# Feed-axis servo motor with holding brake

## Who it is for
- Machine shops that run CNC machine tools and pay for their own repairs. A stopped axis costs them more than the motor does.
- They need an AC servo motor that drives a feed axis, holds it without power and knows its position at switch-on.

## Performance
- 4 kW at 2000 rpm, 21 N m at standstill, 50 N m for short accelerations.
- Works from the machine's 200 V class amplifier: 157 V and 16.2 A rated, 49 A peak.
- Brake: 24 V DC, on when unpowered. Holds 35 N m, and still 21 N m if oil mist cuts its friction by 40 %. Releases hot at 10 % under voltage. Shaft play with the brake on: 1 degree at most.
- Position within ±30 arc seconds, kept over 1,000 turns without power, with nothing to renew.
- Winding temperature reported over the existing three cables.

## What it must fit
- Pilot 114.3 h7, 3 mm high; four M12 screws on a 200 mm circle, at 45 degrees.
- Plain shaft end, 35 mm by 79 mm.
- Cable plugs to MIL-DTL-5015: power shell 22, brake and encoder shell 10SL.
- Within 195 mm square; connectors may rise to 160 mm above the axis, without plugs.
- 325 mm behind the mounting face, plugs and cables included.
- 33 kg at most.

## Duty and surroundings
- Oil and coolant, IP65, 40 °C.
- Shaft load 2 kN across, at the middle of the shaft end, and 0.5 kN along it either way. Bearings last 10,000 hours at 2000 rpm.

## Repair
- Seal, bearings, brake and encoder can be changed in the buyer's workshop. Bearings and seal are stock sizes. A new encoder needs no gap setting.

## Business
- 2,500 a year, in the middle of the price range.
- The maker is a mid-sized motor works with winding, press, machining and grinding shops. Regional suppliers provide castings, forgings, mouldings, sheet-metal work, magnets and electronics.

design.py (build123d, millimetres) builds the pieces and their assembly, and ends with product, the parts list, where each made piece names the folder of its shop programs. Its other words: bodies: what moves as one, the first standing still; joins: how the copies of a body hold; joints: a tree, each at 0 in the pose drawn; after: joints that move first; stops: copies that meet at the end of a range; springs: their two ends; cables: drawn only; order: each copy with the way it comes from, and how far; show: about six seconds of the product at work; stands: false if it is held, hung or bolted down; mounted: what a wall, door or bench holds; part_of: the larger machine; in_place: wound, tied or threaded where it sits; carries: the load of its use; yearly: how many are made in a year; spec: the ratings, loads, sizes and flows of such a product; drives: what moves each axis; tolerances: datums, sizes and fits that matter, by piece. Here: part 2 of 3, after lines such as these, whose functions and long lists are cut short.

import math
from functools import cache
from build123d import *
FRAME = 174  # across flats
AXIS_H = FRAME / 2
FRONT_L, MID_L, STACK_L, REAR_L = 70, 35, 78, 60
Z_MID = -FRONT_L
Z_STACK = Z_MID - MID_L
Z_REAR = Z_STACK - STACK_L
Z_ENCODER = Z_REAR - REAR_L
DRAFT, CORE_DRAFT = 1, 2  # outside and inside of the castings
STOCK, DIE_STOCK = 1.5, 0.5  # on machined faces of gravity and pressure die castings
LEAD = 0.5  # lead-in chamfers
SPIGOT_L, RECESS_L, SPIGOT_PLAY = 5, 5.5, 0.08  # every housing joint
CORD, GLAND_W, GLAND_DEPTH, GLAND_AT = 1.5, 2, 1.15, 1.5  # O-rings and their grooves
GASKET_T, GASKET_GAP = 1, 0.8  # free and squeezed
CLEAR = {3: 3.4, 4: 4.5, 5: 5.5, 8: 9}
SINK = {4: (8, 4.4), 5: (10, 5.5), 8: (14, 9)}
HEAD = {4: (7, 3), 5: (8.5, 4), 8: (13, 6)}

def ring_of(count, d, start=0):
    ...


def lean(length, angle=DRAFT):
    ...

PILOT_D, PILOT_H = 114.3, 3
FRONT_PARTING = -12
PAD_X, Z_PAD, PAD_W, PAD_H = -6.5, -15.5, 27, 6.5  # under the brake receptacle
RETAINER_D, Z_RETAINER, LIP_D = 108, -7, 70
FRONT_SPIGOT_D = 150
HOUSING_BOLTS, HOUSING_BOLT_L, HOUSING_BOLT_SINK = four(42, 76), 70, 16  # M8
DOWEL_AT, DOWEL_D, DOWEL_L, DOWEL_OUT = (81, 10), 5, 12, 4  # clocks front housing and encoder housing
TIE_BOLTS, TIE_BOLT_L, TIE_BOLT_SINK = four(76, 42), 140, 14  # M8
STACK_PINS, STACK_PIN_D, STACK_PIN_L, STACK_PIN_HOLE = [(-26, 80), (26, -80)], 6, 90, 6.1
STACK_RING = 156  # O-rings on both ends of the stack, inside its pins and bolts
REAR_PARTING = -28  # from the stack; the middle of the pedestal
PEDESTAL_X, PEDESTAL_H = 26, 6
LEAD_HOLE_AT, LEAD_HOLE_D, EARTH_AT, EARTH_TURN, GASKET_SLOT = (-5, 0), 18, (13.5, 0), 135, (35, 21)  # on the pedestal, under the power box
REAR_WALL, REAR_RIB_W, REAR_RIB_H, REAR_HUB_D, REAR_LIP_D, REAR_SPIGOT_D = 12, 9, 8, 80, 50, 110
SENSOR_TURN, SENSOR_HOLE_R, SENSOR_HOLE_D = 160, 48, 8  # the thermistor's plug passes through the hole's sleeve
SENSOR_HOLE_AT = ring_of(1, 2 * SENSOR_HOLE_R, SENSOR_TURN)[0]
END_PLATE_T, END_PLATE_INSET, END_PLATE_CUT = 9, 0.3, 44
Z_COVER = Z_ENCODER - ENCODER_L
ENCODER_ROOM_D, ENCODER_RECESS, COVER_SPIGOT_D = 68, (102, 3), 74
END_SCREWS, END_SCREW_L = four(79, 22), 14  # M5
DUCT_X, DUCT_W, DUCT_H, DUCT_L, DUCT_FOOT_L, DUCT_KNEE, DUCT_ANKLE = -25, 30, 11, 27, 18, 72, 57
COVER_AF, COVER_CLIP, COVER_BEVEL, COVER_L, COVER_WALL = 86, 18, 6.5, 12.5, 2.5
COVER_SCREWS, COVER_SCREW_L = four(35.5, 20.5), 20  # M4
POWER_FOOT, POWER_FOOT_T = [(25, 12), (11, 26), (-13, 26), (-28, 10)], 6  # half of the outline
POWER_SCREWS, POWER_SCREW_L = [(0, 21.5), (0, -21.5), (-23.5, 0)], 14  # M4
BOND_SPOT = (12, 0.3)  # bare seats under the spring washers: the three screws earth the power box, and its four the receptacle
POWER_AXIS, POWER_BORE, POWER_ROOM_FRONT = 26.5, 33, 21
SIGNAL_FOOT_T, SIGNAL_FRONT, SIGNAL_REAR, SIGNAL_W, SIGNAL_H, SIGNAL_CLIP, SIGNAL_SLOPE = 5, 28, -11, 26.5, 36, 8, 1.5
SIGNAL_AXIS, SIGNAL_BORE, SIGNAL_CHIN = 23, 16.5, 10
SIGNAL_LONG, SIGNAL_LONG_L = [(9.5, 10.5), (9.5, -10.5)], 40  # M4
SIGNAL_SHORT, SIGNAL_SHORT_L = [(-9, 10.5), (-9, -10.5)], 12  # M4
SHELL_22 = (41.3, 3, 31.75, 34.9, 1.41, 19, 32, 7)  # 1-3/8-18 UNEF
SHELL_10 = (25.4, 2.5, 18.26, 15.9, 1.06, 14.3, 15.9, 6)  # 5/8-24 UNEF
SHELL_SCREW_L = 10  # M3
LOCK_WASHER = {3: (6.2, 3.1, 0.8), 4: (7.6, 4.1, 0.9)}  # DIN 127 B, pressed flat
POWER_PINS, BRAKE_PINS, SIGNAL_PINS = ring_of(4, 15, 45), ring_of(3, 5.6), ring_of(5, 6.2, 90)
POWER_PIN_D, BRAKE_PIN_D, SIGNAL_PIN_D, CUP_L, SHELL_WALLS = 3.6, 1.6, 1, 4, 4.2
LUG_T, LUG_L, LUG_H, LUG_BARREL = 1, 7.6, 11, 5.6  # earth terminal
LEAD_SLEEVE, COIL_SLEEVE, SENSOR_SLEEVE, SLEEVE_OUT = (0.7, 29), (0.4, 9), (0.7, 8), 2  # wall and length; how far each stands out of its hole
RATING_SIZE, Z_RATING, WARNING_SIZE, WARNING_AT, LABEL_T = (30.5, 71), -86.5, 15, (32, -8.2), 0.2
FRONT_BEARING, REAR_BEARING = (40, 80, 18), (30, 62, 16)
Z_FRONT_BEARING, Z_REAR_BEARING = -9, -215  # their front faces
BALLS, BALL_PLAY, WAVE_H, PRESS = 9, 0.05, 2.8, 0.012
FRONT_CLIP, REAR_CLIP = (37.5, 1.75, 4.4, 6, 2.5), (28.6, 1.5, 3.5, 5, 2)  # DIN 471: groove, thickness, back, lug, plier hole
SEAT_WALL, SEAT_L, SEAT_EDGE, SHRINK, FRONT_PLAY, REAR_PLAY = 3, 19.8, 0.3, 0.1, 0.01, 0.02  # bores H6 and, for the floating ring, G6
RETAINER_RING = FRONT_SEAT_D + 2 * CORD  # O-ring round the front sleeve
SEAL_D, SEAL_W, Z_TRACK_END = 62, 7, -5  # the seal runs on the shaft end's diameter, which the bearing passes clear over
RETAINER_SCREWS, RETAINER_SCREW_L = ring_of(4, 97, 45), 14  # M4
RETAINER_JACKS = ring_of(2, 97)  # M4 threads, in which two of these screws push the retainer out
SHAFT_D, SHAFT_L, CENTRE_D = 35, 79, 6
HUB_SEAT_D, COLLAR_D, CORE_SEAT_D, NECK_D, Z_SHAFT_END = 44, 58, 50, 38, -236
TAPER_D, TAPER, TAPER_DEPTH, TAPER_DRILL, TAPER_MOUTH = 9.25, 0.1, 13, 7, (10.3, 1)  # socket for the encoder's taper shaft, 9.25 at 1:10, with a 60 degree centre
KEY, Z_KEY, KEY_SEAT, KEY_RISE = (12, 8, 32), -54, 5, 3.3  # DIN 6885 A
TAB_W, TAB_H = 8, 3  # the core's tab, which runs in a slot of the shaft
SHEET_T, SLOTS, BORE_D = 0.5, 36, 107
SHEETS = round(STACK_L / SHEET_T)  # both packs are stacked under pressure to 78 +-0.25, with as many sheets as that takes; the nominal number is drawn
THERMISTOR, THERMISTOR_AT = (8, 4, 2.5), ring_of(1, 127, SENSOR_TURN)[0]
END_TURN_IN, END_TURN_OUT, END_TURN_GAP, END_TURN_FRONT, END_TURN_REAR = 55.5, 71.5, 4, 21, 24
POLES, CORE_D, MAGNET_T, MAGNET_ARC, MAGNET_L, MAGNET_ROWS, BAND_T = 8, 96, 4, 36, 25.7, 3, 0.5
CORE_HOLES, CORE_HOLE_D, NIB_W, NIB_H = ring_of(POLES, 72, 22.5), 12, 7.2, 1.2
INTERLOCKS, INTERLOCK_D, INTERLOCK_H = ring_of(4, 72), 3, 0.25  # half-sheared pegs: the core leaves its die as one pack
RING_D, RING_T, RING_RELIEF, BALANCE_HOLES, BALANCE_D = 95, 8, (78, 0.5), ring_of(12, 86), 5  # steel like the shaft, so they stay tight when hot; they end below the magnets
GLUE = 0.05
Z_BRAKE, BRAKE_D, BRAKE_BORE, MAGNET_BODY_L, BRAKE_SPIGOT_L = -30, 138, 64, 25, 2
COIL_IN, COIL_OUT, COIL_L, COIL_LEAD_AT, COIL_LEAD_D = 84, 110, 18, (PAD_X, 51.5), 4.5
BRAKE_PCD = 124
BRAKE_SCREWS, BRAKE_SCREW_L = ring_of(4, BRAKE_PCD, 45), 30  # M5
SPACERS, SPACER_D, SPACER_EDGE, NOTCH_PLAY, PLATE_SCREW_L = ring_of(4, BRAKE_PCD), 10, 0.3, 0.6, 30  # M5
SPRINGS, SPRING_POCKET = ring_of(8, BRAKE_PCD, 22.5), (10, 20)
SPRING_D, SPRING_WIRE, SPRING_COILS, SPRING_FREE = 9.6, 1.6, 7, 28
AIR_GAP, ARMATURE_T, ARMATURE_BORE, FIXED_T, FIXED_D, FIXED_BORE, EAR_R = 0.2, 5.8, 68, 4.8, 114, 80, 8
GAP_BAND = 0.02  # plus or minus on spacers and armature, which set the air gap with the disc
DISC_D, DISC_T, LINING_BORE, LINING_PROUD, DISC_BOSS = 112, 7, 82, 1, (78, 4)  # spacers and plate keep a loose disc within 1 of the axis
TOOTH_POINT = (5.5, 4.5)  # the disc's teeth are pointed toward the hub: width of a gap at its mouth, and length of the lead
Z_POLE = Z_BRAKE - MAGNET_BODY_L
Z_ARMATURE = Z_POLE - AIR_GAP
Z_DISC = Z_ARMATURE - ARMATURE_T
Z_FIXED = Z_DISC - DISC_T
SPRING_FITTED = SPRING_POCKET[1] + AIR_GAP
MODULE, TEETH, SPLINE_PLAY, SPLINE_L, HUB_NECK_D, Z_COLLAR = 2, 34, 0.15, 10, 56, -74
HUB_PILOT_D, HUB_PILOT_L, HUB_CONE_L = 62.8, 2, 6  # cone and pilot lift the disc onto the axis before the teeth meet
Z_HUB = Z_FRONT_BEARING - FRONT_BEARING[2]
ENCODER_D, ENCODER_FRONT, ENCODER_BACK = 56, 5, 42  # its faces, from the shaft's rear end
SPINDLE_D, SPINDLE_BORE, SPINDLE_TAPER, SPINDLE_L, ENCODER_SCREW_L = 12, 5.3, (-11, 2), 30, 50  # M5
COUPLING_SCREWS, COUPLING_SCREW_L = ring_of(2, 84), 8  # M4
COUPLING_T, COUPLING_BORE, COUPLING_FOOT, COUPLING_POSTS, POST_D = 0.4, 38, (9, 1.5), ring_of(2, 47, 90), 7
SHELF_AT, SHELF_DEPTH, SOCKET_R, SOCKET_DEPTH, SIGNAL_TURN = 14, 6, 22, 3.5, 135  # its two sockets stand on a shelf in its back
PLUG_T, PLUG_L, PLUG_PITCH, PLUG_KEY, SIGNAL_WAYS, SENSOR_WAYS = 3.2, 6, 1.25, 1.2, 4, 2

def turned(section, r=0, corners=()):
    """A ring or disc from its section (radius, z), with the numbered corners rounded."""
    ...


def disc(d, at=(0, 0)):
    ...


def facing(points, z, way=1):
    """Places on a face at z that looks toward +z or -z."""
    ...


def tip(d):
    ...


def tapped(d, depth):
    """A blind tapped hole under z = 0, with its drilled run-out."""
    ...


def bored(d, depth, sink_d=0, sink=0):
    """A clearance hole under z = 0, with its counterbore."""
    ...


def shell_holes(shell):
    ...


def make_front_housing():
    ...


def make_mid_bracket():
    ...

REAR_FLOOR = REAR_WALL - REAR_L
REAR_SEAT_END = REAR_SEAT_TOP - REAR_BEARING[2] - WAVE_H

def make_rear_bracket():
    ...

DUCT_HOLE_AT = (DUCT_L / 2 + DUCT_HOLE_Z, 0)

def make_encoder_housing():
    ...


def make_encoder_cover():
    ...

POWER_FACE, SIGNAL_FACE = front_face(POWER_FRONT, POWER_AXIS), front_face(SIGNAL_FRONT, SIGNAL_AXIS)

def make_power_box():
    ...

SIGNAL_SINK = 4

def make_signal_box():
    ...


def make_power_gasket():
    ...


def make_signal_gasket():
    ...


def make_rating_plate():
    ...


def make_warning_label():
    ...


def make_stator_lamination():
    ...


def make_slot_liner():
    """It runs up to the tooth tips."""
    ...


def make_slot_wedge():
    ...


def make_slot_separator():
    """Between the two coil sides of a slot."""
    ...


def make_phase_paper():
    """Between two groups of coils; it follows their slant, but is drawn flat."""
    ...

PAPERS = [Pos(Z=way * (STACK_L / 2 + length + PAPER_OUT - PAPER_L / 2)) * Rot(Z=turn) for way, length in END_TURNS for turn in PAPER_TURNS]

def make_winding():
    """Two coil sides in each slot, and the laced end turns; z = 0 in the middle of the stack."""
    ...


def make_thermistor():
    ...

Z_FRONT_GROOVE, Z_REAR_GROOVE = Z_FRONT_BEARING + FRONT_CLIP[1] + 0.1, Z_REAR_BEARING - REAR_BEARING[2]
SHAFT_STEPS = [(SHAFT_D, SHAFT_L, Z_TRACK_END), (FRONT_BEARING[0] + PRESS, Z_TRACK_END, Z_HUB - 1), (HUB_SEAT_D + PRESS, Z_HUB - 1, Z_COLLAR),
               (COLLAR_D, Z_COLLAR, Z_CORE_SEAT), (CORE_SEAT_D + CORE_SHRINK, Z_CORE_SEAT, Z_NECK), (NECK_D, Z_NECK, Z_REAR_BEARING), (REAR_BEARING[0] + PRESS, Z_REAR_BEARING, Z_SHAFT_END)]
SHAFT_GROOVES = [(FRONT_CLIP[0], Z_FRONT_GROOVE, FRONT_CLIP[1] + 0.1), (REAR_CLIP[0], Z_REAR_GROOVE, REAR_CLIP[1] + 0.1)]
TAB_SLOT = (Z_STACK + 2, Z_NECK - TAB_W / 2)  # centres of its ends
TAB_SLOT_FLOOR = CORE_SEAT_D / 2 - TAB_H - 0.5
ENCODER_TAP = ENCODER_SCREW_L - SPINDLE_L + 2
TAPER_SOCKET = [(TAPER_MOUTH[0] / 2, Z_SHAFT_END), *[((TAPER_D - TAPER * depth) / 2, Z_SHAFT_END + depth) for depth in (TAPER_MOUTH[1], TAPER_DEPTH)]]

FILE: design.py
def shaft_section():
    """Every step with a lead-in at the end that its part is pushed over; those of the shaft end and the front bearing's seat are longer."""
    points = []
    for d, front, rear in SHAFT_STEPS:
        r, edge = d / 2, 2 * LEAD if front >= Z_TRACK_END else LEAD
        points += [(r - edge, front), (r, front - edge)] if front >= Z_COLLAR else [(r, front)]
        points += [(r, rear + LEAD), (r - LEAD, rear)] if rear < Z_COLLAR else [(r, rear)]
    return points


def make_shaft():
    with BuildPart() as shaft:
        add(turned([(0, SHAFT_L), *shaft_section(), (0, Z_SHAFT_END)]))
        for d, front, width in SHAFT_GROOVES:
            add(turned([(d / 2, front), (COLLAR_D, front), (COLLAR_D, front - width), (d / 2, front - width)]), mode=Mode.SUBTRACT)
        for floor, middle, length, width in ((HUB_SEAT_D / 2 - KEY_SEAT, Z_KEY, KEY[2], KEY[0]), (TAB_SLOT_FLOOR, sum(TAB_SLOT) / 2, TAB_SLOT[0] - TAB_SLOT[1] + TAB_W, TAB_W)):
            with BuildSketch(Plane((0, floor, middle), x_dir=(0, 0, 1), z_dir=(0, 1, 0))):
                SlotOverall(length, width)
            extrude(amount=10, mode=Mode.SUBTRACT)
        with Locations(*facing([(0, 0)], Z_SHAFT_END, -1)):
            add(tapped(5, ENCODER_TAP), mode=Mode.SUBTRACT)
        floor = Z_SHAFT_END + TAPER_DEPTH
        add(turned([(0, Z_SHAFT_END), *TAPER_SOCKET, (TAPER_DRILL / 2, floor), (0, floor + tip(TAPER_DRILL))]), mode=Mode.SUBTRACT)
        add(turned([(0, SHAFT_L), (CENTRE_D / 2, SHAFT_L), (0, SHAFT_L - CENTRE_D / 2 / math.tan(math.radians(30)))]), mode=Mode.SUBTRACT)  # centre hole
    return shaft.part


NIB_TURNS = [(k + 0.5) * 360 / POLES for k in range(POLES)]


def rotor_outline():
    """The core's rim, with a nib between each two magnets."""
    with BuildSketch() as outline:
        Circle(CORE_D / 2)
        with PolarLocations(CORE_D / 2, POLES, NIB_TURNS[0]):
            RectangleRounded(2 * NIB_H, NIB_W, 0.4)
    return outline.sketch


def rotor_bore():
    with BuildSketch() as bore:
        Circle(CORE_SEAT_D / 2)
        with Locations((0, CORE_SEAT_D / 2)):
            RectangleRounded(TAB_W - 0.1, 2 * TAB_H, 0.5, mode=Mode.SUBTRACT)
    return bore.sketch


def make_rotor_lamination():
    with BuildPart() as lamination:
        with BuildSketch():
            add(rotor_outline())
            add(rotor_bore(), mode=Mode.SUBTRACT)
            with Locations(*CORE_HOLES):
                Circle(CORE_HOLE_D / 2, mode=Mode.SUBTRACT)
        extrude(amount=SHEET_T)
        for z, mode in ((SHEET_T, Mode.ADD), (0, Mode.SUBTRACT)):
            with Locations(*facing(INTERLOCKS, z)):
                Cylinder(INTERLOCK_D / 2, INTERLOCK_H, align=(Align.CENTER, Align.CENTER, Align.MIN), mode=mode)
    return lamination.part


MAGNET_OUT = CORE_D / 2 + MAGNET_T
RING_SECTION = [(CORE_SEAT_D / 2 + LEAD, 0), (RING_D / 2 - LEAD, 0), (RING_D / 2, LEAD), (RING_D / 2, RING_T - LEAD), (RING_D / 2 - LEAD, RING_T), (RING_RELIEF[0] / 2, RING_T),
                (RING_RELIEF[0] / 2, RING_T - RING_RELIEF[1]), (CORE_SEAT_D / 2 + LEAD, RING_T - RING_RELIEF[1]), (CORE_SEAT_D / 2, RING_T - RING_RELIEF[1] - LEAD), (CORE_SEAT_D / 2, LEAD)]


def make_end_ring():
    """The relieved face clears the pegs and bears on the core's rim."""
    with BuildPart() as ring:
        add(turned(RING_SECTION))
        with Locations(*facing(BALANCE_HOLES, RING_T)):
            add(bored(BALANCE_D, RING_T), mode=Mode.SUBTRACT)
    return ring.part


def make_magnet():
    with BuildPart() as magnet:
        with BuildSketch(Plane.XZ.rotated((0, 0, -MAGNET_ARC / 2))):
            with Locations((CORE_D / 2 + GLUE, 0)):
                Rectangle(MAGNET_T - GLUE, MAGNET_L, align=(Align.MIN, Align.CENTER))
        revolve(axis=Axis.Z, revolution_arc=MAGNET_ARC)
    return magnet.part


def ring(outside, bore, height):
    with BuildPart() as body:
        with BuildSketch():
            Circle(outside / 2)
            Circle(bore / 2, mode=Mode.SUBTRACT)
        extrude(amount=height)
    return body.part


def make_magnet_band():
    return ring(2 * (MAGNET_OUT + BAND_T), 2 * MAGNET_OUT, STACK_L)


# ---------------------------------------------------------------- bearing sleeves; z = 0 on the shoulder that each stops on
def sleeve_section(bearing, play):
    inner, outer = (bearing[1] + play) / 2, (bearing[1] + SHRINK) / 2 + SEAT_WALL
    return [(inner, 0), (outer - LEAD, 0), (outer, LEAD), (outer, SEAT_L - SEAT_EDGE), (outer - SEAT_EDGE, SEAT_L), (inner + LEAD, SEAT_L), (inner, SEAT_L - 2 * LEAD)]


def make_front_bearing_sleeve():
    return turned(sleeve_section(FRONT_BEARING, FRONT_PLAY))


def make_rear_bearing_sleeve():
    return turned(sleeve_section(REAR_BEARING, REAR_PLAY))


# ---------------------------------------------------------------- bearing retainer; z = 0 on its seat
RETAINER_T = PILOT_H - Z_RETAINER
SEAL_FLOOR = RETAINER_T - SEAL_W - LEAD
RETAINER_NOSE = Z_FRONT_BEARING - Z_RETAINER
RETAINER_R, RETAINER_NOSE_R = RETAINER_D / 2 - SPIGOT_PLAY, FRONT_BEARING[1] / 2 - 0.1
RETAINER_OUTSIDE = [(RETAINER_NOSE_R - LEAD, RETAINER_NOSE), (RETAINER_NOSE_R, RETAINER_NOSE + LEAD), (RETAINER_NOSE_R, 0), (RETAINER_R - LEAD, 0), (RETAINER_R, LEAD),
                    (RETAINER_R, RETAINER_T - LEAD), (RETAINER_R - LEAD, RETAINER_T)]
RETAINER_SEAT = [(SEAL_D / 2 + 0.3, RETAINER_T), (SEAL_D / 2, RETAINER_T - 1), (SEAL_D / 2, SEAL_FLOOR), (SEAL_D / 2 - 3, SEAL_FLOOR), (SEAL_D / 2 - 3, 1)]
RETAINER_RELIEF = [(LIP_D / 2, 1), (LIP_D / 2, RETAINER_NOSE)]


def make_bearing_retainer():
    with BuildPart() as retainer:
        add(turned(RETAINER_OUTSIDE + RETAINER_SEAT + RETAINER_RELIEF))
        with Locations(*facing(RETAINER_SCREWS, RETAINER_T)):
            add(bored(CLEAR[4], RETAINER_T, *SINK[4]), mode=Mode.SUBTRACT)
        with Locations(*facing(RETAINER_JACKS, RETAINER_T)):
            add(tapped(4, RETAINER_T + 1), mode=Mode.SUBTRACT)
    return retainer.part


# ---------------------------------------------------------------- brake
MAGNET_BODY_OUTSIDE = [((LIP_D - SPIGOT_PLAY) / 2 - LEAD, BRAKE_SPIGOT_L), ((LIP_D - SPIGOT_PLAY) / 2, BRAKE_SPIGOT_L - LEAD), ((LIP_D - SPIGOT_PLAY) / 2, 0),
                       (BRAKE_D / 2 - LEAD, 0), (BRAKE_D / 2, -LEAD), (BRAKE_D / 2, LEAD - MAGNET_BODY_L), (BRAKE_D / 2 - LEAD, -MAGNET_BODY_L)]
SPACER_L = AIR_GAP + ARMATURE_T + DISC_T
PLATE_TAP = PLATE_SCREW_L - FIXED_T - SPACER_L + 1.5
COUNTERSINK_D = 11.2  # ISO 10642 M5


def make_magnet_body():
    """z = 0 on its back; the poles face -z."""
    with BuildPart() as body:
        add(turned([(BRAKE_BORE / 2, BRAKE_SPIGOT_L), *MAGNET_BODY_OUTSIDE, (BRAKE_BORE / 2, -MAGNET_BODY_L)]))
        with Locations((0, 0, -MAGNET_BODY_L)):
            add(ring(COIL_OUT, COIL_IN, COIL_L), mode=Mode.SUBTRACT)
        for points, hole in ((SPRINGS, bored(*SPRING_POCKET)), (BRAKE_SCREWS, bored(CLEAR[5], MAGNET_BODY_L, *SINK[5])), (SPACERS, tapped(5, PLATE_TAP)),
                             ([COIL_LEAD_AT], bored(COIL_LEAD_D, MAGNET_BODY_L))):
            with Locations(*facing(points, -MAGNET_BODY_L, -1)):
                add(hole, mode=Mode.SUBTRACT)
    return body.part


def make_brake_coil():
    return ring(COIL_OUT - 0.4, COIL_IN + 0.4, COIL_L - 1)


def make_brake_spring():
    return ring(SPRING_D, SPRING_D - 2 * SPRING_WIRE, SPRING_FITTED)


def make_brake_spacer():
    with BuildPart() as spacer:
        add(ring(SPACER_D, CLEAR[5], SPACER_L))
        chamfer(spacer.edges().filter_by(GeomType.CIRCLE).group_by(SortBy.RADIUS)[-1], SPACER_EDGE)
    return spacer.part


def armature_outline():
    """Four notches slide on the spacers and take the torque; four more pass the screws that hold the finished brake."""
    with BuildSketch() as outline:
        Circle(BRAKE_D / 2)
        with PolarLocations(BRAKE_PCD / 2 + 10, len(SPACERS) + len(BRAKE_SCREWS)):
            SlotCenterToCenter(20, SPACER_D + NOTCH_PLAY, mode=Mode.SUBTRACT)
        fillet(outline.vertices().filter_by(lambda v: math.hypot(v.X, v.Y) > BRAKE_D / 2 - 0.1), 1)
        Circle(ARMATURE_BORE / 2, mode=Mode.SUBTRACT)
    return outline.sketch


def make_armature():
    with BuildPart() as armature:
        extrude(armature_outline(), amount=ARMATURE_T)
    return armature.part


def fixed_plate_outline():
    with BuildSketch() as outline:
        Circle(FIXED_D / 2)
        for turn in (0, 90):
            SlotCenterToCenter(BRAKE_PCD, 2 * EAR_R, rotation=turn)
        fillet(outline.vertices().filter_by(lambda v: abs(math.hypot(v.X, v.Y) - FIXED_D / 2) < 0.01), 4)
        Circle(FIXED_BORE / 2, mode=Mode.SUBTRACT)
    return outline.sketch


def make_fixed_plate():
    """The friction face is z = 0."""
    with BuildPart() as plate:
        extrude(fixed_plate_outline(), amount=FIXED_T)
        with Locations(*facing(SPACERS, FIXED_T)):
            CounterSinkHole(CLEAR[5] / 2, COUNTERSINK_D / 2, counter_sink_angle=90)
    return plate.part


def spline_outline(thicker, root, top):
    """Involute teeth of 20 degrees, the first on +x."""
    pitch = MODULE * TEETH / 2
    base = pitch * math.cos(math.radians(20))
    involute = lambda r: math.tan(a := math.acos(min(1, base / r))) - a
    half = lambda r: (math.pi * MODULE / 2 + thicker) / (2 * pitch) + involute(pitch) - involute(r)
    flank = [(r, half(r)) for r in (root, (root + pitch) / 2 - 0.4, pitch, (pitch + top) / 2, top)]
    tooth = [(r, -a) for r, a in flank] + flank[::-1]
    with BuildSketch() as outline:
        Polygon(*[(r * math.cos(a + 2 * math.pi * k / TEETH), r * math.sin(a + 2 * math.pi * k / TEETH)) for k in range(TEETH) for r, a in tooth], align=None)
    return outline.sketch


HUB_L, SPLINE_TOP, SPLINE_ROOT = Z_HUB - Z_COLLAR, MODULE * (TEETH / 2 + 1), MODULE * (TEETH / 2 - 1.25)
SPLINE_END = SPLINE_L + SPLINE_TOP - HUB_PILOT_D / 2  # the teeth run out at 45 degrees
HUB_OUTSIDE = [(HUB_NECK_D / 2 - LEAD, HUB_L), (HUB_NECK_D / 2, HUB_L - LEAD), (HUB_NECK_D / 2, SPLINE_END + HUB_PILOT_L + HUB_CONE_L), (HUB_PILOT_D / 2, SPLINE_END + HUB_PILOT_L),
               (HUB_PILOT_D / 2, SPLINE_END), (SPLINE_TOP, SPLINE_L), (SPLINE_TOP, LEAD), (SPLINE_TOP - LEAD, 0)]
HUB_BORE = [(HUB_SEAT_D / 2 + 1, 0), (HUB_SEAT_D / 2, 1), (HUB_SEAT_D / 2, HUB_L)]


def make_brake_hub():
    with BuildPart() as hub:
        add(turned(HUB_BORE + HUB_OUTSIDE))
        extrude(spline_outline(-SPLINE_PLAY, SPLINE_ROOT, SPLINE_TOP + 0.1), amount=HUB_L, mode=Mode.INTERSECT)
        with BuildSketch():
            Rectangle(HUB_SEAT_D / 2 + KEY_RISE, KEY[0], align=(Align.MIN, Align.CENTER))
        extrude(amount=HUB_L, mode=Mode.SUBTRACT)
    return hub.part


def make_friction_disc():
    """The linings stand proud of the carrier, whose boss reaches into the brake plate."""
    rim, lining, boss, back, face = DISC_D / 2, LINING_BORE / 2, DISC_BOSS[0] / 2, -DISC_BOSS[1], DISC_T - LINING_PROUD
    with BuildPart() as lead:
        with BuildSketch(Plane.YZ.offset(SPLINE_ROOT)):
            Polygon((-TOOTH_POINT[0] / 2, back), (TOOTH_POINT[0] / 2, back), (0, back + TOOTH_POINT[1]), align=None)
        extrude(amount=SPLINE_TOP + 0.3 - SPLINE_ROOT)
    with BuildPart() as plate:
        add(turned([(0, back), (boss, back), (boss, LINING_PROUD), (lining, LINING_PROUD), (lining, 0), (rim, 0), (rim, DISC_T), (lining, DISC_T), (lining, face), (0, face)]))
        extrude(spline_outline(0, SPLINE_ROOT + 0.6, SPLINE_TOP + 0.5), amount=DISC_T, both=True, mode=Mode.SUBTRACT)
        with PolarLocations(0, TEETH):
            add(lead.part, mode=Mode.SUBTRACT)
    return plate.part


# ---------------------------------------------------------------- encoder; z = 0 on the shaft's rear end, and z runs to the rear
COUPLING_SEAT = Z_SHAFT_END - Z_ENCODER - RECESS_L
COUPLING_TOP, SHELF = COUPLING_SEAT + COUPLING_FOOT[1], ENCODER_BACK - SHELF_DEPTH
SIGNAL_SOCKET, SENSOR_SOCKET = (Rot(Z=180 - turn) * Pos(SOCKET_R, 0, SHELF - SOCKET_DEPTH) for turn in (SIGNAL_TURN, SENSOR_TURN))


def make_plug(ways):
    """Keyed by a rib; the wires leave toward +z."""
    with BuildPart() as plug:
        with BuildSketch():
            Rectangle(PLUG_T, PLUG_PITCH * (ways - 1) + 3)
            with Locations((PLUG_T / 2, 0)):
                Rectangle(PLUG_KEY, PLUG_KEY)
        extrude(amount=PLUG_L)
    return plug.part


def make_encoder_body():
    """With its spring coupling, whose two feet are screwed to the rear bracket."""
    with BuildPart() as body:
        with Locations((0, 0, ENCODER_FRONT)):
            add(ring(ENCODER_D, SPINDLE_D + 0.1, ENCODER_BACK - ENCODER_FRONT))
        chamfer(body.edges().filter_by(GeomType.CIRCLE).group_by(SortBy.RADIUS)[-1], 2 * LEAD)
        with Locations(Rot(Z=180 - (SIGNAL_TURN + SENSOR_TURN) / 2) * Pos(SHELF_AT, 0, SHELF)):
            Box(ENCODER_D, ENCODER_D, SHELF_DEPTH, align=(Align.MIN, Align.CENTER, Align.MIN), mode=Mode.SUBTRACT)
        for socket, ways in ((SIGNAL_SOCKET, SIGNAL_WAYS), (SENSOR_SOCKET, SENSOR_WAYS)):
            add(make_plug(ways).moved(socket), mode=Mode.SUBTRACT)
        with BuildSketch(Plane.XY.offset(COUPLING_TOP)):
            with Locations(*COUPLING_POSTS):
                Circle(POST_D / 2)
        extrude(amount=ENCODER_FRONT - COUPLING_TOP)
        with BuildSketch(Plane.XY.offset(COUPLING_TOP)):
            Circle(ENCODER_D / 2)
            SlotCenterToCenter(math.dist(*COUPLING_SCREWS), COUPLING_FOOT[0])
            Circle(COUPLING_BORE / 2, mode=Mode.SUBTRACT)
        extrude(amount=-COUPLING_T)
        with Locations(*facing(COUPLING_SCREWS, COUPLING_TOP)):
            add(bored(*COUPLING_FOOT))
            add(bored(CLEAR[4], COUPLING_FOOT[1]), mode=Mode.SUBTRACT)
    return body.part


def make_encoder_shaft():
    """The central screw draws its taper into the motor's shaft."""
    (nose, root), bore = SPINDLE_TAPER, SPINDLE_BORE / 2
    return turned([(bore, nose), *[((TAPER_D + TAPER * z) / 2, z) for z in SPINDLE_TAPER], (SPINDLE_D / 2, root), (SPINDLE_D / 2, SPINDLE_L), (bore, SPINDLE_L)])


# ---------------------------------------------------------------- standard parts
def make_cap_screw(d, length):
    across, key = HEAD[d]
    with BuildPart() as screw:
        add(turned([(0, -length), (0.4 * d, -length), (d / 2, 0.1 * d - length), (d / 2, 0), (across / 2, 0), (across / 2, 0.9 * d), (across / 2 - 0.1 * d, d), (0, d)]))
        with BuildSketch(Plane.XY.offset(d)):
            RegularPolygon(key / 2, 6, major_radius=False)
        extrude(amount=-0.55 * d, mode=Mode.SUBTRACT)
    return screw.part


def make_pan_screw(d, length):
    across, high = {3: (5.6, 2.4), 4: (8, 3.1)}[d]
    with BuildPart() as screw:
        add(turned([(0, -length), (0.4 * d, -length), (d / 2, 0.1 * d - length), (d / 2, 0), (across / 2, 0), (across / 2, high), (0, high)], 0.55 * high, (5,)))
        with BuildSketch(Plane.XY.offset(high)):
            for turn in (0, 90):
                Rectangle(d, 0.22 * d, rotation=turn)
        extrude(amount=-0.6 * high, mode=Mode.SUBTRACT)
    return screw.part


def make_plate_screw():
    with BuildPart() as screw:
        add(turned([(0, -PLATE_SCREW_L), (2, -PLATE_SCREW_L), (2.5, 0.5 - PLATE_SCREW_L), (2.5, 2.5 - COUNTERSINK_D / 2), (COUNTERSINK_D / 2, 0), (0, 0)]))
        with BuildSketch():
            RegularPolygon(1.5, 6, major_radius=False)
        extrude(amount=-2.2, mode=Mode.SUBTRACT)
    return screw.part


def make_lock_washer(d):
    with BuildPart() as washer:
        add(ring(*LOCK_WASHER[d]))
        Box(2 * d, 0.3, d, align=(Align.MIN, Align.CENTER, Align.CENTER), mode=Mode.SUBTRACT)
    return washer.part


def make_sleeve(hole, wall, length):
    """Lines a hole that wires pass; z = 0 at the hole's mouth."""
    r = hole / 2 - GLUE
    return turned([(r, SLEEVE_OUT), (r - wall, SLEEVE_OUT), (r - wall, SLEEVE_OUT - length), (r, SLEEVE_OUT - length)])


def make_pin(d, length):
    with BuildPart() as pin:
        extrude(disc(d), amount=length)
        chamfer(pin.edges().filter_by(GeomType.CIRCLE), 0.1 * d)
    return pin.part


def make_key():
    with BuildPart() as key:
        with BuildSketch():
            SlotOverall(KEY[2], KEY[0])
        extrude(amount=KEY[1])
    return key.part


def make_o_ring(bore):
    """Bore is its outside diameter."""
    with BuildPart() as cord:
        Torus((bore - CORD) / 2, CORD / 2)
    return cord.part


def races(bearing):
    """Radius of a ball, of the balls' circle, and of the inner and the outer ring's shoulder."""
    bore, outside, _ = bearing
    ball, middle = 0.15 * (outside - bore), (outside + bore) / 4
    return ball, middle, middle - 0.6 * ball, middle + 0.6 * ball


def raceway(bearing):
    ball, middle, _, _ = races(bearing)
    with BuildPart() as way:
        with Locations((0, 0, bearing[2] / 2)):
            Torus(middle, ball + BALL_PLAY)
    return way.part


def make_inner_ring(bearing):
    r, shoulder, w = bearing[0] / 2, races(bearing)[2], bearing[2]
    with BuildPart() as race:
        add(turned([(r, 0), (shoulder, 0), (shoulder, w), (r, w)], 1, (0, 3)))
        add(raceway(bearing), mode=Mode.SUBTRACT)
    return race.part


def make_outer_ring(bearing):
    """With the seals, which lie below the rings' faces."""
    r, w, (_, _, inner, shoulder) = bearing[1] / 2, bearing[2], races(bearing)
    side = [(r, 0), (shoulder + 1, 0), (shoulder + 1, 0.6), (inner + BALL_PLAY, 0.6), (inner + BALL_PLAY, 1.8), (shoulder, 1.8)]
    with BuildPart() as race:
        add(turned([*side, *[(x, w - z) for x, z in reversed(side)]], 1, (0, -1)))
        add(raceway(bearing), mode=Mode.SUBTRACT)
    return race.part


def make_balls(bearing):
    """In their cage."""
    ball, middle, _, _ = races(bearing)
    with BuildPart() as balls:
        with Locations((0, 0, bearing[2] / 2 - 0.75)):
            add(ring(2 * middle + 0.8 * ball, 2 * middle - 0.8 * ball, 1.5))
        with Locations((0, 0, bearing[2] / 2)), PolarLocations(middle, BALLS):
            Sphere(ball)
    return balls.part


def make_circlip(groove, thick, back, lug, hole):
    inner, gap, wide = groove / 2, 0.15 * groove, 2 * hole
    across = (gap + wide) / 2
    with BuildPart() as clip:
        with BuildSketch():
            with Locations((0, 0.2 * back)):
                Circle(inner + 0.8 * back)
            with Locations((-across, -0.6 * inner), (across, -0.6 * inner)):
                Rectangle(wide, inner + lug, align=(Align.CENTER, Align.MAX))
            Circle(inner + lug, mode=Mode.INTERSECT)
            Circle(inner, mode=Mode.SUBTRACT)
            Rectangle(gap, inner + 2 * lug, align=(Align.CENTER, Align.MAX), mode=Mode.SUBTRACT)
            down = math.sqrt((inner + lug - hole) ** 2 - across**2)
            with Locations((-across, -down), (across, -down)):
                Circle(hole / 2, mode=Mode.SUBTRACT)
        extrude(amount=thick)
    return clip.part


def make_wave_washer():
    outside, bore, thick = 61.6, 52.3, 0.7
    wave = (WAVE_H - thick) / 2
    rims = [Edge.make_spline([(x, y, wave + wave * math.cos(math.radians(30 * k))) for k, (x, y) in enumerate(ring_of(36, d))], periodic=True) for d in (bore, outside)]
    with BuildPart() as washer:
        extrude(Face.make_surface_from_curves(*rims), amount=thick, dir=(0, 0, 1))
    return washer.part


def make_shaft_seal():
    """The closed back is z = 0. The sprung lip faces out of the motor, against the machine's oil and coolant; grease fills the room between the lips."""
    r, h = SHAFT_D / 2, (SEAL_D - SHAFT_D) / 2
    case = [(0.93, 0), (1, 0.1), (1, 0.9), (0.93, 1), (0.76, 1), (0.72, 0.95), (0.72, 0.28)]
    lips = [(0.3, 0.28), (0.25, 0.42), (0.4, 0.6), (0.4, 0.8), (0.3, 0.95), (0.23, 0.95), (0, 0.72), (0.205, 0.28), (0.2, 0.18), (0, 0.1), (0, 0.04), (0.22, 0)]
    return turned([(r + a * h, b * SEAL_W) for a, b in case] + [(r + a * SEAL_W, b * SEAL_W) for a, b in lips])


def shell_flange(shell):
    with BuildSketch() as flange:
        RectangleRounded(shell[0], shell[0], 3.5)
        with Locations(*shell_holes(shell)):
            Circle(1.6, mode=Mode.SUBTRACT)
    return flange.sketch


def make_shell_gasket(shell):
    with BuildPart() as gasket:
        extrude(shell_flange(shell), amount=GASKET_T)
        extrude(disc(shell[6] + 0.2), amount=GASKET_T, mode=Mode.SUBTRACT)
    return gasket.part


def make_shell(shell):
    """z = 0 on the back of the flange."""
    _, thick, _, thread, pitch, front, behind, back = shell
    r, top = thread / 2, thick + front
    crests = [top - 1.5 - k * pitch for k in range(int((front - 4.5) / pitch))][::-1]
    ridges = [p for z in crests for p in ((r, z - 0.85 * pitch), (r - 0.45 * pitch, z - 0.425 * pitch), (r, z))]
    with BuildPart() as body:
        extrude(shell_flange(shell), amount=thick)
        add(turned([(0, -back), (behind / 2, -back), (behind / 2, 0), (r, thick), *ridges, (r - 0.7, top - 0.7), (r - 0.7, top), (0, top)]))
        extrude(disc(thread - SHELL_WALLS), amount=top, both=True, mode=Mode.SUBTRACT)
        with Locations((0, r - SHELL_WALLS / 2, top - 6)):
            Box(1.6, 2, 10)  # key
    return body.part


def make_insert(shell, pins, d):
    with BuildPart() as insert:
        with BuildSketch(Plane.XY.offset(-shell[7])):
            Circle((shell[3] - SHELL_WALLS) / 2)
            with Locations(*pins):
                Circle(d / 2, mode=Mode.SUBTRACT)
        extrude(amount=shell[7] + shell[1] + shell[5] - 11)
    return insert.part


def make_contact(shell, d):
    """A pin with its solder cup."""
    cup, top = -shell[7] - CUP_L, shell[1] + shell[5] - 2
    return turned([(0, cup), (0.7 * d, cup), (0.7 * d, -shell[7]), (d / 2, -shell[7]), (d / 2, top), (0, top)], 0.45 * d, (4,))


def make_earth_terminal():
    """Its barrel is bent up."""
    with BuildPart() as terminal:
        with BuildSketch():
            Circle(4.75)
            Rectangle(LUG_L + LUG_T, 4.8, align=(Align.MIN, Align.CENTER))
            Circle(2.15, mode=Mode.SUBTRACT)
        extrude(amount=LUG_T)
        with Locations((LUG_L, 0)):
            add(ring(LUG_BARREL, LUG_BARREL - 2 * LUG_T, LUG_H))
    return terminal.part


# ---------------------------------------------------------------- places
def station(z, x=0, y=0, back=False):
    """A place across the axis; back turns the piece's z to the rear."""
    return Plane((z, x, AXIS_H + y), x_dir=(0, 1, 0), z_dir=(1, 0, 0)).location * Rotation(0, 180 * back, 0)


def on_top(z, x, height):
    return Location((z, x, FRAME + height))


SQUEEZE = (GASKET_T - GASKET_GAP) / 2
AT_PEDESTAL = on_top(Z_REAR + REAR_PARTING, PEDESTAL_X, PEDESTAL_H)
AT_DUCT = on_top(Z_ENCODER - DUCT_L / 2, DUCT_X, DUCT_H)
AT_POWER_BOX, AT_SIGNAL_BOX = AT_PEDESTAL * Pos(Z=GASKET_GAP), AT_DUCT * Pos(Z=GASKET_GAP)
AT_POWER = AT_POWER_BOX * POWER_FACE.location * Pos(Z=GASKET_GAP)
AT_SIGNAL = AT_SIGNAL_BOX * SIGNAL_FACE.location * Pos(Z=GASKET_GAP)
AT_BRAKE = on_top(Z_PAD, PAD_X, PAD_H + GASKET_GAP)
SHELLS = [(AT_POWER, SHELL_22), (AT_SIGNAL, SHELL_10), (AT_BRAKE, SHELL_10)]

AT_ENCODER = station(Z_SHAFT_END, back=True)
AT_SIGNAL_PLUG, AT_SENSOR_PLUG = AT_ENCODER * SIGNAL_SOCKET, AT_ENCODER * SENSOR_SOCKET
AT_EARTH, AT_LEAD_HOLE = AT_PEDESTAL * Pos(*EARTH_AT) * Rot(Z=EARTH_TURN), AT_PEDESTAL * Pos(*LEAD_HOLE_AT)
AT_THERMISTOR = station(Z_REAR - END_TURN_REAR, *THERMISTOR_AT, back=True) * Rot(Z=180 - SENSOR_TURN)
AT_RATING = on_top(Z_RATING, 0, -lean(Z_RATING - Z_STACK + STOCK)) * Rot(Y=DRAFT)
AT_WARNING = on_top(WARNING_AT[1], WARNING_AT[0], -lean(WARNING_AT[1] - FRONT_PARTING)) * Rot(Y=DRAFT)
Z_MIDDLE = Z_STACK - STACK_L / 2
GLAND_MIDDLE = GLAND_AT + GLAND_W / 2

if __name__ == "__main__":
    stator_lamination, rotor_lamination, slot_liner, slot_wedge = make_stator_lamination(), make_rotor_lamination(), make_slot_liner(), make_slot_wedge()
    slot_separator, phase_paper = make_slot_separator(), make_phase_paper()
    magnet, end_ring, spring, spacer, plate_screw = make_magnet(), make_end_ring(), make_brake_spring(), make_brake_spacer(), make_plate_screw()
    cap, pan, pin, contact, washer = cache(make_cap_screw), cache(make_pan_screw), cache(make_pin), cache(make_contact), cache(make_lock_washer)
    assembly = Compound(children=[
        station(0) * make_front_housing(),  # Front housing-1
        station(Z_MID) * make_mid_bracket(),  # Intermediate bracket-1
        station(Z_REAR) * make_rear_bracket(),  # Rear bracket-1
        station(Z_ENCODER) * make_encoder_housing(),  # Encoder housing-1
        station(Z_COVER) * make_encoder_cover(),  # Encoder cover-1
        *[station(Z_STACK - (k + 1) * SHEET_T) * stator_lamination for k in range(SHEETS)],  # Stator lamination
        *[station(Z_MIDDLE - STACK_PIN_L / 2, x, y) * pin(STACK_PIN_D, STACK_PIN_L) for x, y in STACK_PINS],  # Stack pin
        *[station(Z_MIDDLE) * Rot(Z=360 * k / SLOTS) * slot_liner for k in range(SLOTS)],  # Slot liner
        *[station(Z_MIDDLE) * Rot(Z=360 * k / SLOTS) * slot_wedge for k in range(SLOTS)],  # Slot wedge
        *[station(Z_MIDDLE) * Rot(Z=360 * k / SLOTS) * slot_separator for k in range(SLOTS)],  # Slot separator
        *[station(Z_MIDDLE) * place * phase_paper for place in PAPERS],  # Phase paper
        station(Z_MIDDLE) * make_winding(),  # Winding-1
        AT_THERMISTOR * make_thermistor(),  # Thermistor-1
        AT_EARTH * make_earth_terminal(),  # Earth terminal-1
        AT_EARTH * Pos(Z=LUG_T) * washer(4),  # Earth washer-1
        AT_EARTH * Pos(Z=LUG_T + LOCK_WASHER[4][2]) * pan(4, 8),  # Earth screw-1
        AT_LEAD_HOLE * make_sleeve(LEAD_HOLE_D, *LEAD_SLEEVE),  # Lead sleeve-1
        station(Z_REAR + REAR_FLOOR, *SENSOR_HOLE_AT) * make_sleeve(SENSOR_HOLE_D, *SENSOR_SLEEVE),  # Thermistor sleeve-1
        *[station(z) * make_o_ring(STACK_RING) for z in (Z_STACK + GLAND_DEPTH / 2, Z_REAR - GLAND_DEPTH / 2)],  # Stack O-ring
        *[station(Z_ENCODER + TIE_BOLT_SINK, x, y, True) * cap(8, TIE_BOLT_L) for x, y in TIE_BOLTS],  # Tie bolt
        *[station(-HOUSING_BOLT_SINK, x, y) * cap(8, HOUSING_BOLT_L) for x, y in HOUSING_BOLTS],  # Housing bolt
        *[station(z, *DOWEL_AT) * pin(DOWEL_D, DOWEL_L) for z in (Z_MID + DOWEL_OUT - DOWEL_L, Z_ENCODER - DOWEL_OUT)],  # Dowel
        station(Z_MID + GLAND_MIDDLE) * make_o_ring(FRONT_SPIGOT_D),  # Housing O-ring-1
        station(0) * make_shaft(),  # Shaft-1
        *[station(Z_STACK - (k + 1) * SHEET_T) * rotor_lamination for k in range(SHEETS)],  # Rotor lamination
        *[station(z, back=back) * end_ring for z, back in ((Z_STACK + RING_T, True), (Z_REAR - RING_T, False))],  # End ring
        *[station(Z_STACK - (row + 0.5) * STACK_L / MAGNET_ROWS) * Rot(Z=360 * k / POLES) * magnet for row in range(MAGNET_ROWS) for k in range(POLES)],  # Magnet
        station(Z_REAR) * make_magnet_band(),  # Magnet band-1
        station(Z_HUB) * make_front_bearing_sleeve(),  # Front bearing sleeve-1
        station(Z_REAR + REAR_SEAT_END) * make_rear_bearing_sleeve(),  # Rear bearing sleeve-1
        station(Z_HUB) * make_inner_ring(FRONT_BEARING),  # Front inner ring-1
        station(Z_HUB) * make_outer_ring(FRONT_BEARING),  # Front outer ring-1
        station(Z_HUB) * make_balls(FRONT_BEARING),  # Front balls-1
        station(Z_REAR_GROOVE) * make_inner_ring(REAR_BEARING),  # Rear inner ring-1
        station(Z_REAR_GROOVE) * make_outer_ring(REAR_BEARING),  # Rear outer ring-1
        station(Z_REAR_GROOVE) * make_balls(REAR_BEARING),  # Rear balls-1
        station(Z_FRONT_BEARING) * make_circlip(*FRONT_CLIP),  # Front circlip-1
        station(Z_REAR_GROOVE - REAR_CLIP[1]) * make_circlip(*REAR_CLIP),  # Rear circlip-1
        station(Z_REAR_GROOVE - WAVE_H) * make_wave_washer(),  # Wave washer-1
        station(Z_RETAINER) * make_bearing_retainer(),  # Bearing retainer-1
        station(Z_RETAINER - GLAND_DEPTH / 2) * make_o_ring(RETAINER_RING),  # Retainer O-ring-1
        station(Z_RETAINER + SEAL_FLOOR) * make_shaft_seal(),  # Shaft seal-1
        *[station(PILOT_H - SINK[4][1], x, y) * cap(4, RETAINER_SCREW_L) for x, y in RETAINER_SCREWS],  # Retainer screw
        station(Z_BRAKE) * make_magnet_body(),  # Brake magnet body-1
        station(Z_POLE + COIL_L, back=True) * make_brake_coil(),  # Brake coil-1
        station(Z_BRAKE, *COIL_LEAD_AT) * make_sleeve(COIL_LEAD_D, *COIL_SLEEVE),  # Coil sleeve-1
        *[station(Z_POLE + SINK[5][1], x, y, True) * cap(5, BRAKE_SCREW_L) for x, y in BRAKE_SCREWS],  # Brake screw
        *[station(Z_ARMATURE, x, y) * spring for x, y in SPRINGS],  # Brake spring
        *[station(Z_FIXED, x, y) * spacer for x, y in SPACERS],  # Brake spacer
        station(Z_DISC) * make_armature(),  # Brake armature-1
        station(Z_FIXED) * Rot(Z=90) * make_friction_disc(),  # Friction disc-1
        station(Z_FIXED, back=True) * make_fixed_plate(),  # Brake plate-1
        *[station(Z_FIXED - FIXED_T, x, y, True) * plate_screw for x, y in SPACERS],  # Plate screw
        station(Z_COLLAR) * Rot(Z=90) * make_brake_hub(),  # Brake hub-1
        Location((Z_KEY, 0, AXIS_H + HUB_SEAT_D / 2 - KEY_SEAT)) * make_key(),  # Hub key-1
        station(Z_ENCODER + GLAND_MIDDLE) * make_o_ring(REAR_SPIGOT_D),  # Encoder O-ring-1
        *[station(Z_ENCODER - END_PLATE_T + SINK[5][1], x, y, True) * cap(5, END_SCREW_L) for x, y in END_SCREWS],  # End screw
        AT_ENCODER * make_encoder_body(),  # Encoder body-1
        AT_ENCODER * make_encoder_shaft(),  # Encoder shaft-1
        AT_ENCODER * Pos(Z=SPINDLE_L) * cap(5, ENCODER_SCREW_L),  # Encoder screw-1
        *[AT_ENCODER * Pos(x, y, COUPLING_TOP) * cap(4, COUPLING_SCREW_L) for x, y in COUPLING_SCREWS],  # Coupling screw
        AT_SIGNAL_PLUG * make_plug(SIGNAL_WAYS),  # Signal plug-1
        AT_SENSOR_PLUG * make_plug(SENSOR_WAYS),  # Thermistor plug-1
        station(Z_COVER - GLAND_MIDDLE) * make_o_ring(COVER_SPIGOT_D),  # Cover O-ring-1
        *[station(Z_COVER - COVER_L, x, y, True) * cap(4, COVER_SCREW_L) for x, y in COVER_SCREWS],  # Cover screw
        AT_PEDESTAL * Pos(Z=-SQUEEZE) * make_power_gasket(),  # Power box gasket-1
        AT_POWER_BOX * make_power_box(),  # Power box-1
        *[AT_POWER_BOX * Pos(x, y, POWER_FOOT_T - BOND_SPOT[1]) * washer(4) for x, y in POWER_SCREWS],  # Bonding washer
        *[AT_POWER_BOX * Pos(x, y, POWER_FOOT_T - BOND_SPOT[1] + LOCK_WASHER[4][2]) * cap(4, POWER_SCREW_L) for x, y in POWER_SCREWS],  # Power box screw
        AT_DUCT * Pos(Z=-SQUEEZE) * make_signal_gasket(),  # Signal box gasket-1
        AT_SIGNAL_BOX * make_signal_box(),  # Signal box-1
        *[AT_SIGNAL_BOX * Pos(x, y, SIGNAL_H - SIGNAL_SINK) * cap(4, SIGNAL_LONG_L) for x, y in SIGNAL_LONG],  # Long box screw
        *[AT_SIGNAL_BOX * Pos(x, y, SIGNAL_FOOT_T) * cap(4, SIGNAL_SHORT_L) for x, y in SIGNAL_SHORT],  # Short box screw
        AT_POWER * Pos(Z=SQUEEZE - GASKET_T) * make_shell_gasket(SHELL_22),  # Large receptacle gasket-1
        *[at * Pos(Z=SQUEEZE - GASKET_T) * make_shell_gasket(SHELL_10) for at in (AT_SIGNAL, AT_BRAKE)],  # Small receptacle gasket
        AT_POWER * make_shell(SHELL_22),  # Power receptacle-1
        AT_POWER * make_insert(SHELL_22, POWER_PINS, POWER_PIN_D),  # Power insert-1
        *[AT_POWER * Pos(x, y) * contact(SHELL_22, POWER_PIN_D) for x, y in POWER_PINS],  # Power contact
        AT_SIGNAL * make_shell(SHELL_10),  # Signal receptacle-1
        AT_SIGNAL * make_insert(SHELL_10, SIGNAL_PINS, SIGNAL_PIN_D),  # Signal insert-1
        *[AT_SIGNAL * Pos(x, y) * contact(SHELL_10, SIGNAL_PIN_D) for x, y in SIGNAL_PINS],  # Signal contact
        AT_BRAKE * make_shell(SHELL_10),  # Brake receptacle-1
        AT_BRAKE * make_insert(SHELL_10, BRAKE_PINS, BRAKE_PIN_D),  # Brake insert-1
        *[AT_BRAKE * Pos(x, y) * contact(SHELL_10, BRAKE_PIN_D) for x, y in BRAKE_PINS],  # Brake contact
        *[at * Pos(x, y, shell[1]) * washer(3) for at, shell in SHELLS for x, y in shell_holes(shell)],  # Receptacle washer
        *[at * Pos(x, y, shell[1] + LOCK_WASHER[3][2]) * pan(3, SHELL_SCREW_L) for at, shell in SHELLS for x, y in shell_holes(shell)],  # Receptacle screw
        AT_RATING * make_rating_plate(),  # Rating plate-1
        AT_WARNING * make_warning_label(),  # Warning label-1
    ])


# ---------------------------------------------------------------- product
def copies(name, count, first=1):
    return [f"{name}-{k}" for k in range(first, first + count)]


def made(folder, material, finish):
    return {"folder": folder, "material": material, "finish": finish}


def bought(name, material, finish, grams, **more):
    return {"bought": name, "material": material, "finish": finish, "grams": grams, **more}


def put(names, way, travel):
    return {"put": [names] if isinstance(names, str) else names, "from": way, "travel": travel}


def band(d, z, limits):
    """Limits on the round face of that diameter at z."""
    return {"at": [d / 2, 0, z], "size": list(limits)}


def thickness(x, z):
    """Limits on a brake piece between its faces at 0 and z."""
    return {"datums": [[x, 0, 0]], "features": [{"at": [x, 0, z], "place": GAP_BAND}]}


def point(place, at=(0, 0, 0), way=(0, 0, 1)):
    """A point of a cable and its heading there, both given in a place."""
    start = (place * Pos(*at)).position
    return ["frame", list(start), list(((place * Pos(*(Vector(at) + Vector(way)))).position - start).normalized())]


FRONT, REAR, UP, DOWN = [1, 0, 0], [-1, 0, 0], [0, 0, 1], [0, 0, -1]
AXIS = station(0)
STATOR, CORE, MAGNETS = copies("Stator lamination", SHEETS), copies("Rotor lamination", SHEETS), copies("Magnet", POLES * MAGNET_ROWS)
PHASE_PAPERS = copies("Phase paper", len(PAPERS))


def cup(pin, back=0):
    """A power contact's solder cup, or a point behind it."""
    return point(AT_POWER, (*pin, -SHELL_22[7] - CUP_L - back), (0, 0, -1))


def phase_lead(pin, at, finish):
    """From a solder cup down through the sleeve, at that place in it, and forward into the end turns."""
    x, y = at
    bend, sleeve_end = -END_TURN_REAR - REAR_PARTING - LEAD_HOLE_AT[0] - x, SLEEVE_OUT - LEAD_SLEEVE[1]
    return {"d": 3.2, "finish": finish, "through": [
        cup(pin), cup(pin, 12 if pin[1] > 0 else 6), point(AT_LEAD_HOLE, (x, y, POWER_AXIS + pin[1] - 13), DOWN), point(AT_LEAD_HOLE, (x, y, sleeve_end + 2), DOWN),
        point(AXIS, (PEDESTAL_X + y, AXIS_H + PEDESTAL_H + sleeve_end + 2 - bend, Z_REAR - END_TURN_REAR), (0, 0, 1))]}


def to_plug(plug, side, start):
    """From that height beside the encoder's body to its back, and over into a plug."""
    out = (ENCODER_D + ENCODER_ROOM_D) / 4 - SOCKET_R
    return [point(plug, (out, side, start)), point(plug, (out, side, PLUG_L + 1)), point(plug, (out / 2, side, PLUG_L + 1 + out / 2), (-1, 0, 0)), point(plug, (0, side, PLUG_L), DOWN)]


def signal_wire(k, pin, finish):
    """From the receptacle down the duct to the encoder."""
    x, y = SIGNAL_PINS[pin]
    along = DUCT_HOLE_AT[0] - 0.35 * y
    return {"d": 1, "finish": finish, "through": [
        point(AT_SIGNAL, (x, y, -SHELL_10[7] - CUP_L), (0, 0, -1)), point(AT_SIGNAL, (x, y, -17), (0, 0, -1)),
        point(AT_SIGNAL_BOX, (along, 0.35 * x, SIGNAL_AXIS + y - 9), DOWN), point(AT_DUCT, (along, 0.35 * x, -68), DOWN), *to_plug(AT_SIGNAL_PLUG, (k - 1.5) * PLUG_PITCH, -7)]}


def thermistor_wire(side):
    """Through the rear bracket's sleeve and inward under the encoder housing."""
    hole = station(Z_ENCODER + RECESS_L, *SENSOR_HOLE_AT, back=True) * Rot(Z=180 - SENSOR_TURN)
    return {"d": 1.2, "finish": "white plastic", "through": [
        point(AT_THERMISTOR, (-THERMISTOR[0] / 2, side, THERMISTOR[2] / 2), (-1, 0, 0)), point(hole, (0, side, -17)), point(hole, (0, side, -1)),
        point(hole, (-5, side, 5), (-1, 0, 0)), point(hole, (-12, side, 5), (-1, 0, 0)), *to_plug(AT_SENSOR_PLUG, side, -20)]}


def brake_wire(pin, finish):
    x, y = COIL_LEAD_AT[0] + 0.35 * pin[1], COIL_LEAD_AT[1]
    return {"d": 1.5, "finish": finish, "through": [
        point(AT_BRAKE, (*pin, -SHELL_10[7] - CUP_L), DOWN), point(AXIS, (x, y + 8, Z_PAD - 3), (0, -1, 0)),
        point(AXIS, (x, y, Z_PAD - 11), (0, 0, -1)), point(AXIS, (x, y, Z_POLE + COIL_L), (0, 0, -1))]}


def receptacle_steps(name, contacts, gasket, first, way):
    return [put(gasket, way, 10), put([f"{name} receptacle-1", f"{name} insert-1", *copies(f"{name} contact", contacts)], way, 25),
            put(copies("Receptacle washer", 4, first), way, 30), put(copies("Receptacle screw", 4, first), way, 30)]


# The receptacles are the industrial RoHS version of the military style, with the same sizes; their cups are soldered with tin-silver-copper
SHELL_PLATING = "dark zinc-nickel with trivalent passivation"
POWER_UNIT = f"sealed flanged receptacle, style MS3102R, shell and insert 22-22P, {SHELL_PLATING}, 4 pins size 8, 46 A, 500 V, IP67 when mated"
SIGNAL_UNIT = f"sealed flanged receptacle, style MS3102R, shell and insert 10SL-A4P, {SHELL_PLATING}, 5 pins size 20, 5 A, IP67 when mated"
BRAKE_UNIT = f"sealed flanged receptacle, style MS3102R, shell and insert 10SL-3P, {SHELL_PLATING}, 3 pins size 16, 13 A, IP67 when mated"
# It counts turns by gears, so it needs no battery; in a 40 C machine at rated load the frame round it reaches 105 C
ENCODER_UNIT = ("absolute multi-turn motor encoder, size 56, with its own bearings, taper shaft 9.25 at 1:10 and spring coupling for +-1 along the axis; "
                "optical, 25 bit, +-20 arc seconds, 4096 turns, 115 C, 5 V 0.8 W, RS-485, input for the winding's sensor")
BEARING_GRADE = "clearance C3, seals and grease for 150 C"
FRONT_UNIT, REAR_UNIT = f"BEARING 6208, sealed deep-groove ball bearing 40 x 80 x 18, {BEARING_GRADE}", f"BEARING 6206, sealed deep-groove ball bearing 30 x 62 x 16, {BEARING_GRADE}"
MATT, GLOSS, OLIVE, YELLOW_ZINC = "#2b2b2d paint", "#18181a paint", "#3d3a32 paint", "brass"

product = {
    "name": "AC servo motor, 4 kW, with holding brake and absolute encoder",
    "yearly": 2500,
    "pieces": {
        "Front housing": made("front_housing", "aluminium A356", GLOSS),
        "Intermediate bracket": made("mid_bracket", "aluminium A356", MATT),
        "Rear bracket": made("rear_bracket", "aluminium A356", MATT),
        "Encoder housing": made("encoder_housing", "aluminium A356", GLOSS),
        "Encoder cover": made("encoder_cover", "aluminium A380", GLOSS),
        "Power box": made("power_box", "aluminium A380", GLOSS),
        "Signal box": made("signal_box", "aluminium A380", GLOSS),
        "Power box gasket": made("power_gasket", "rubber NBR", "black rubber"),
        "Signal box gasket": made("signal_gasket", "rubber NBR", "black rubber"),
        "Rating plate": made("rating_plate", "PET", "white plastic"),
        "Warning label": made("warning_label", "PET", "white plastic"),
        "Stator lamination": made("stator_lamination", "electrical steel M400-50A", MATT),
        "Rotor lamination": made("rotor_lamination", "electrical steel M400-50A", "steel"),
        "Shaft": made("shaft", "steel C45", "steel"),
        "End ring": made("end_ring", "steel C45", "steel"),
        "Front bearing sleeve": made("front_sleeve", "steel C45", "steel"),
        "Rear bearing sleeve": made("rear_sleeve", "steel C45", "steel"),
        "Bearing retainer": made("bearing_retainer", "steel C45", "blackened steel"),
        "Brake magnet body": made("magnet_body", "mild steel S235", "zinc steel"),
        "Brake armature": made("armature", "mild steel S235", "blackened steel"),
        "Brake plate": made("fixed_plate", "mild steel S235", "blackened steel"),
        "Brake spacer": made("brake_spacer", "free-cutting steel 11SMnPb30", "steel"),
        "Brake spring": made("brake_spring", "spring steel", "steel"),
        "Brake hub": made("brake_hub", "steel C45", "steel"),
        "Winding": bought("enamelled copper wire 2 x 1.3, class F, wound as a three-phase stator winding, 157 V 16.2 A", "copper", "copper", 2000),
        "Slot liner": bought("aramid paper slot liner 0.25, class F", "aramid paper", "#e6dcbe plastic", 0.7),
        "Slot wedge": bought("formed aramid slot closure 0.5, class F", "aramid paper", "#e6dcbe plastic", 0.4),
        "Slot separator": bought("formed aramid paper slot separator 0.25, class F", "aramid paper", "#e6dcbe plastic", 0.25),
        "Phase paper": bought("aramid phase paper 0.25, class F", "aramid paper", "#e6dcbe plastic", 0.07),
        "Thermistor": bought("winding thermistor KTY84-130, 190 C, body and leads with reinforced insulation to IEC 61800-5-1, tested at 4 kV", "epoxy", "white plastic", 0.3),
        "Magnet": bought("neodymium arc magnet N38SH, 36 degrees, 25.7 x 4, nickel-plated", "neodymium", "nickel", 24),
        "Magnet band": bought("aramid roving with epoxy, wound 0.5 thick", "aramid and epoxy", "#c9a53c plastic", 18, flexible=True),  # flexible as it is wound, hard once cured
        "Brake coil": bought("potted brake magnet coil 24 V 30 W", "copper", "copper", 380),
        "Friction disc": bought("brake friction disc 112 x 7, lined and ground to +-0.03, internal spline 34 x 2 with pointed teeth", "friction lining on an aluminium carrier", "#4a4036 plastic", 105),
        "Encoder body": bought(ENCODER_UNIT, "aluminium", "aluminium", 220),
        "Encoder shaft": bought(ENCODER_UNIT, "stainless steel", "stainless steel", 30),
        "Signal plug": bought("keyed crimp plug with friction lock, pitch 1.25, 4 ways, 125 C", "PA6", "white plastic", 0.3),
        "Thermistor plug": bought("keyed crimp plug with friction lock, pitch 1.25, 2 ways, 125 C", "PA6", "white plastic", 0.2),
        "Front inner ring": bought(FRONT_UNIT, "bearing steel 100Cr6", "steel", 115),
        "Front outer ring": bought(FRONT_UNIT, "bearing steel 100Cr6", "steel", 180),
        "Front balls": bought(FRONT_UNIT, "bearing steel 100Cr6", "steel", 75),
        "Rear inner ring": bought(REAR_UNIT, "bearing steel 100Cr6", "steel", 60),
        "Rear outer ring": bought(REAR_UNIT, "bearing steel 100Cr6", "steel", 100),
        "Rear balls": bought(REAR_UNIT, "bearing steel 100Cr6", "steel", 40),
        "Front circlip": bought("shaft circlip DIN 471 40 x 1.75, groove 37.5 x 1.85", "spring steel", "blackened steel", 6, flexible=True),
        "Rear circlip": bought("shaft circlip DIN 471 30 x 1.5, groove 28.6 x 1.6", "spring steel", "blackened steel", 3.3, flexible=True),
        "Wave washer": bought("wave spring washer for bearing 6206, 61.6 x 52.3 x 0.7, 5.2 high, 170 N at 2.8", "spring steel", "steel", 4.6),
        "Shaft seal": bought("rotary shaft seal 35 x 62 x 7, type AS, fkm", "rubber FKM", "black rubber", 27),
        "Hub key": bought("parallel key DIN6885 A 12 x 8 x 32, steel", "steel C45", "steel", 22),
        "Earth terminal": bought("crimp ring terminal M4, bare, bent 90 degrees, 2.5-4 mm2", "copper, tinned", "tin", 1.5),
        **{name: bought("spring lock washer M4, DIN 127 B, 4.1 x 7.6 x 0.9", "zinc steel", "zinc steel", 0.2) for name in ("Earth washer", "Bonding washer")},
        "Receptacle washer": bought("spring lock washer M3, DIN 127 B, 3.1 x 6.2 x 0.8", "zinc steel", YELLOW_ZINC, 0.1),
        **{name: bought(f"insulating sleeving, class H, {hole:g} outside, wall {wall:g}, cut to {length}", "silicone", "#e6dcbe plastic", grams) for name, hole, (wall, length), grams in (
            ("Lead sleeve", LEAD_HOLE_D, LEAD_SLEEVE, 1.5), ("Coil sleeve", COIL_LEAD_D, COIL_SLEEVE, 0.1), ("Thermistor sleeve", SENSOR_HOLE_D, SENSOR_SLEEVE, 0.2))},
        "Power receptacle": bought(POWER_UNIT, "aluminium", OLIVE, 28),
        "Power insert": bought(POWER_UNIT, "rubber CR", "black rubber", 18),
        "Power contact": bought(POWER_UNIT, "brass", "silver", 3),
        "Signal receptacle": bought(SIGNAL_UNIT, "aluminium", OLIVE, 7),
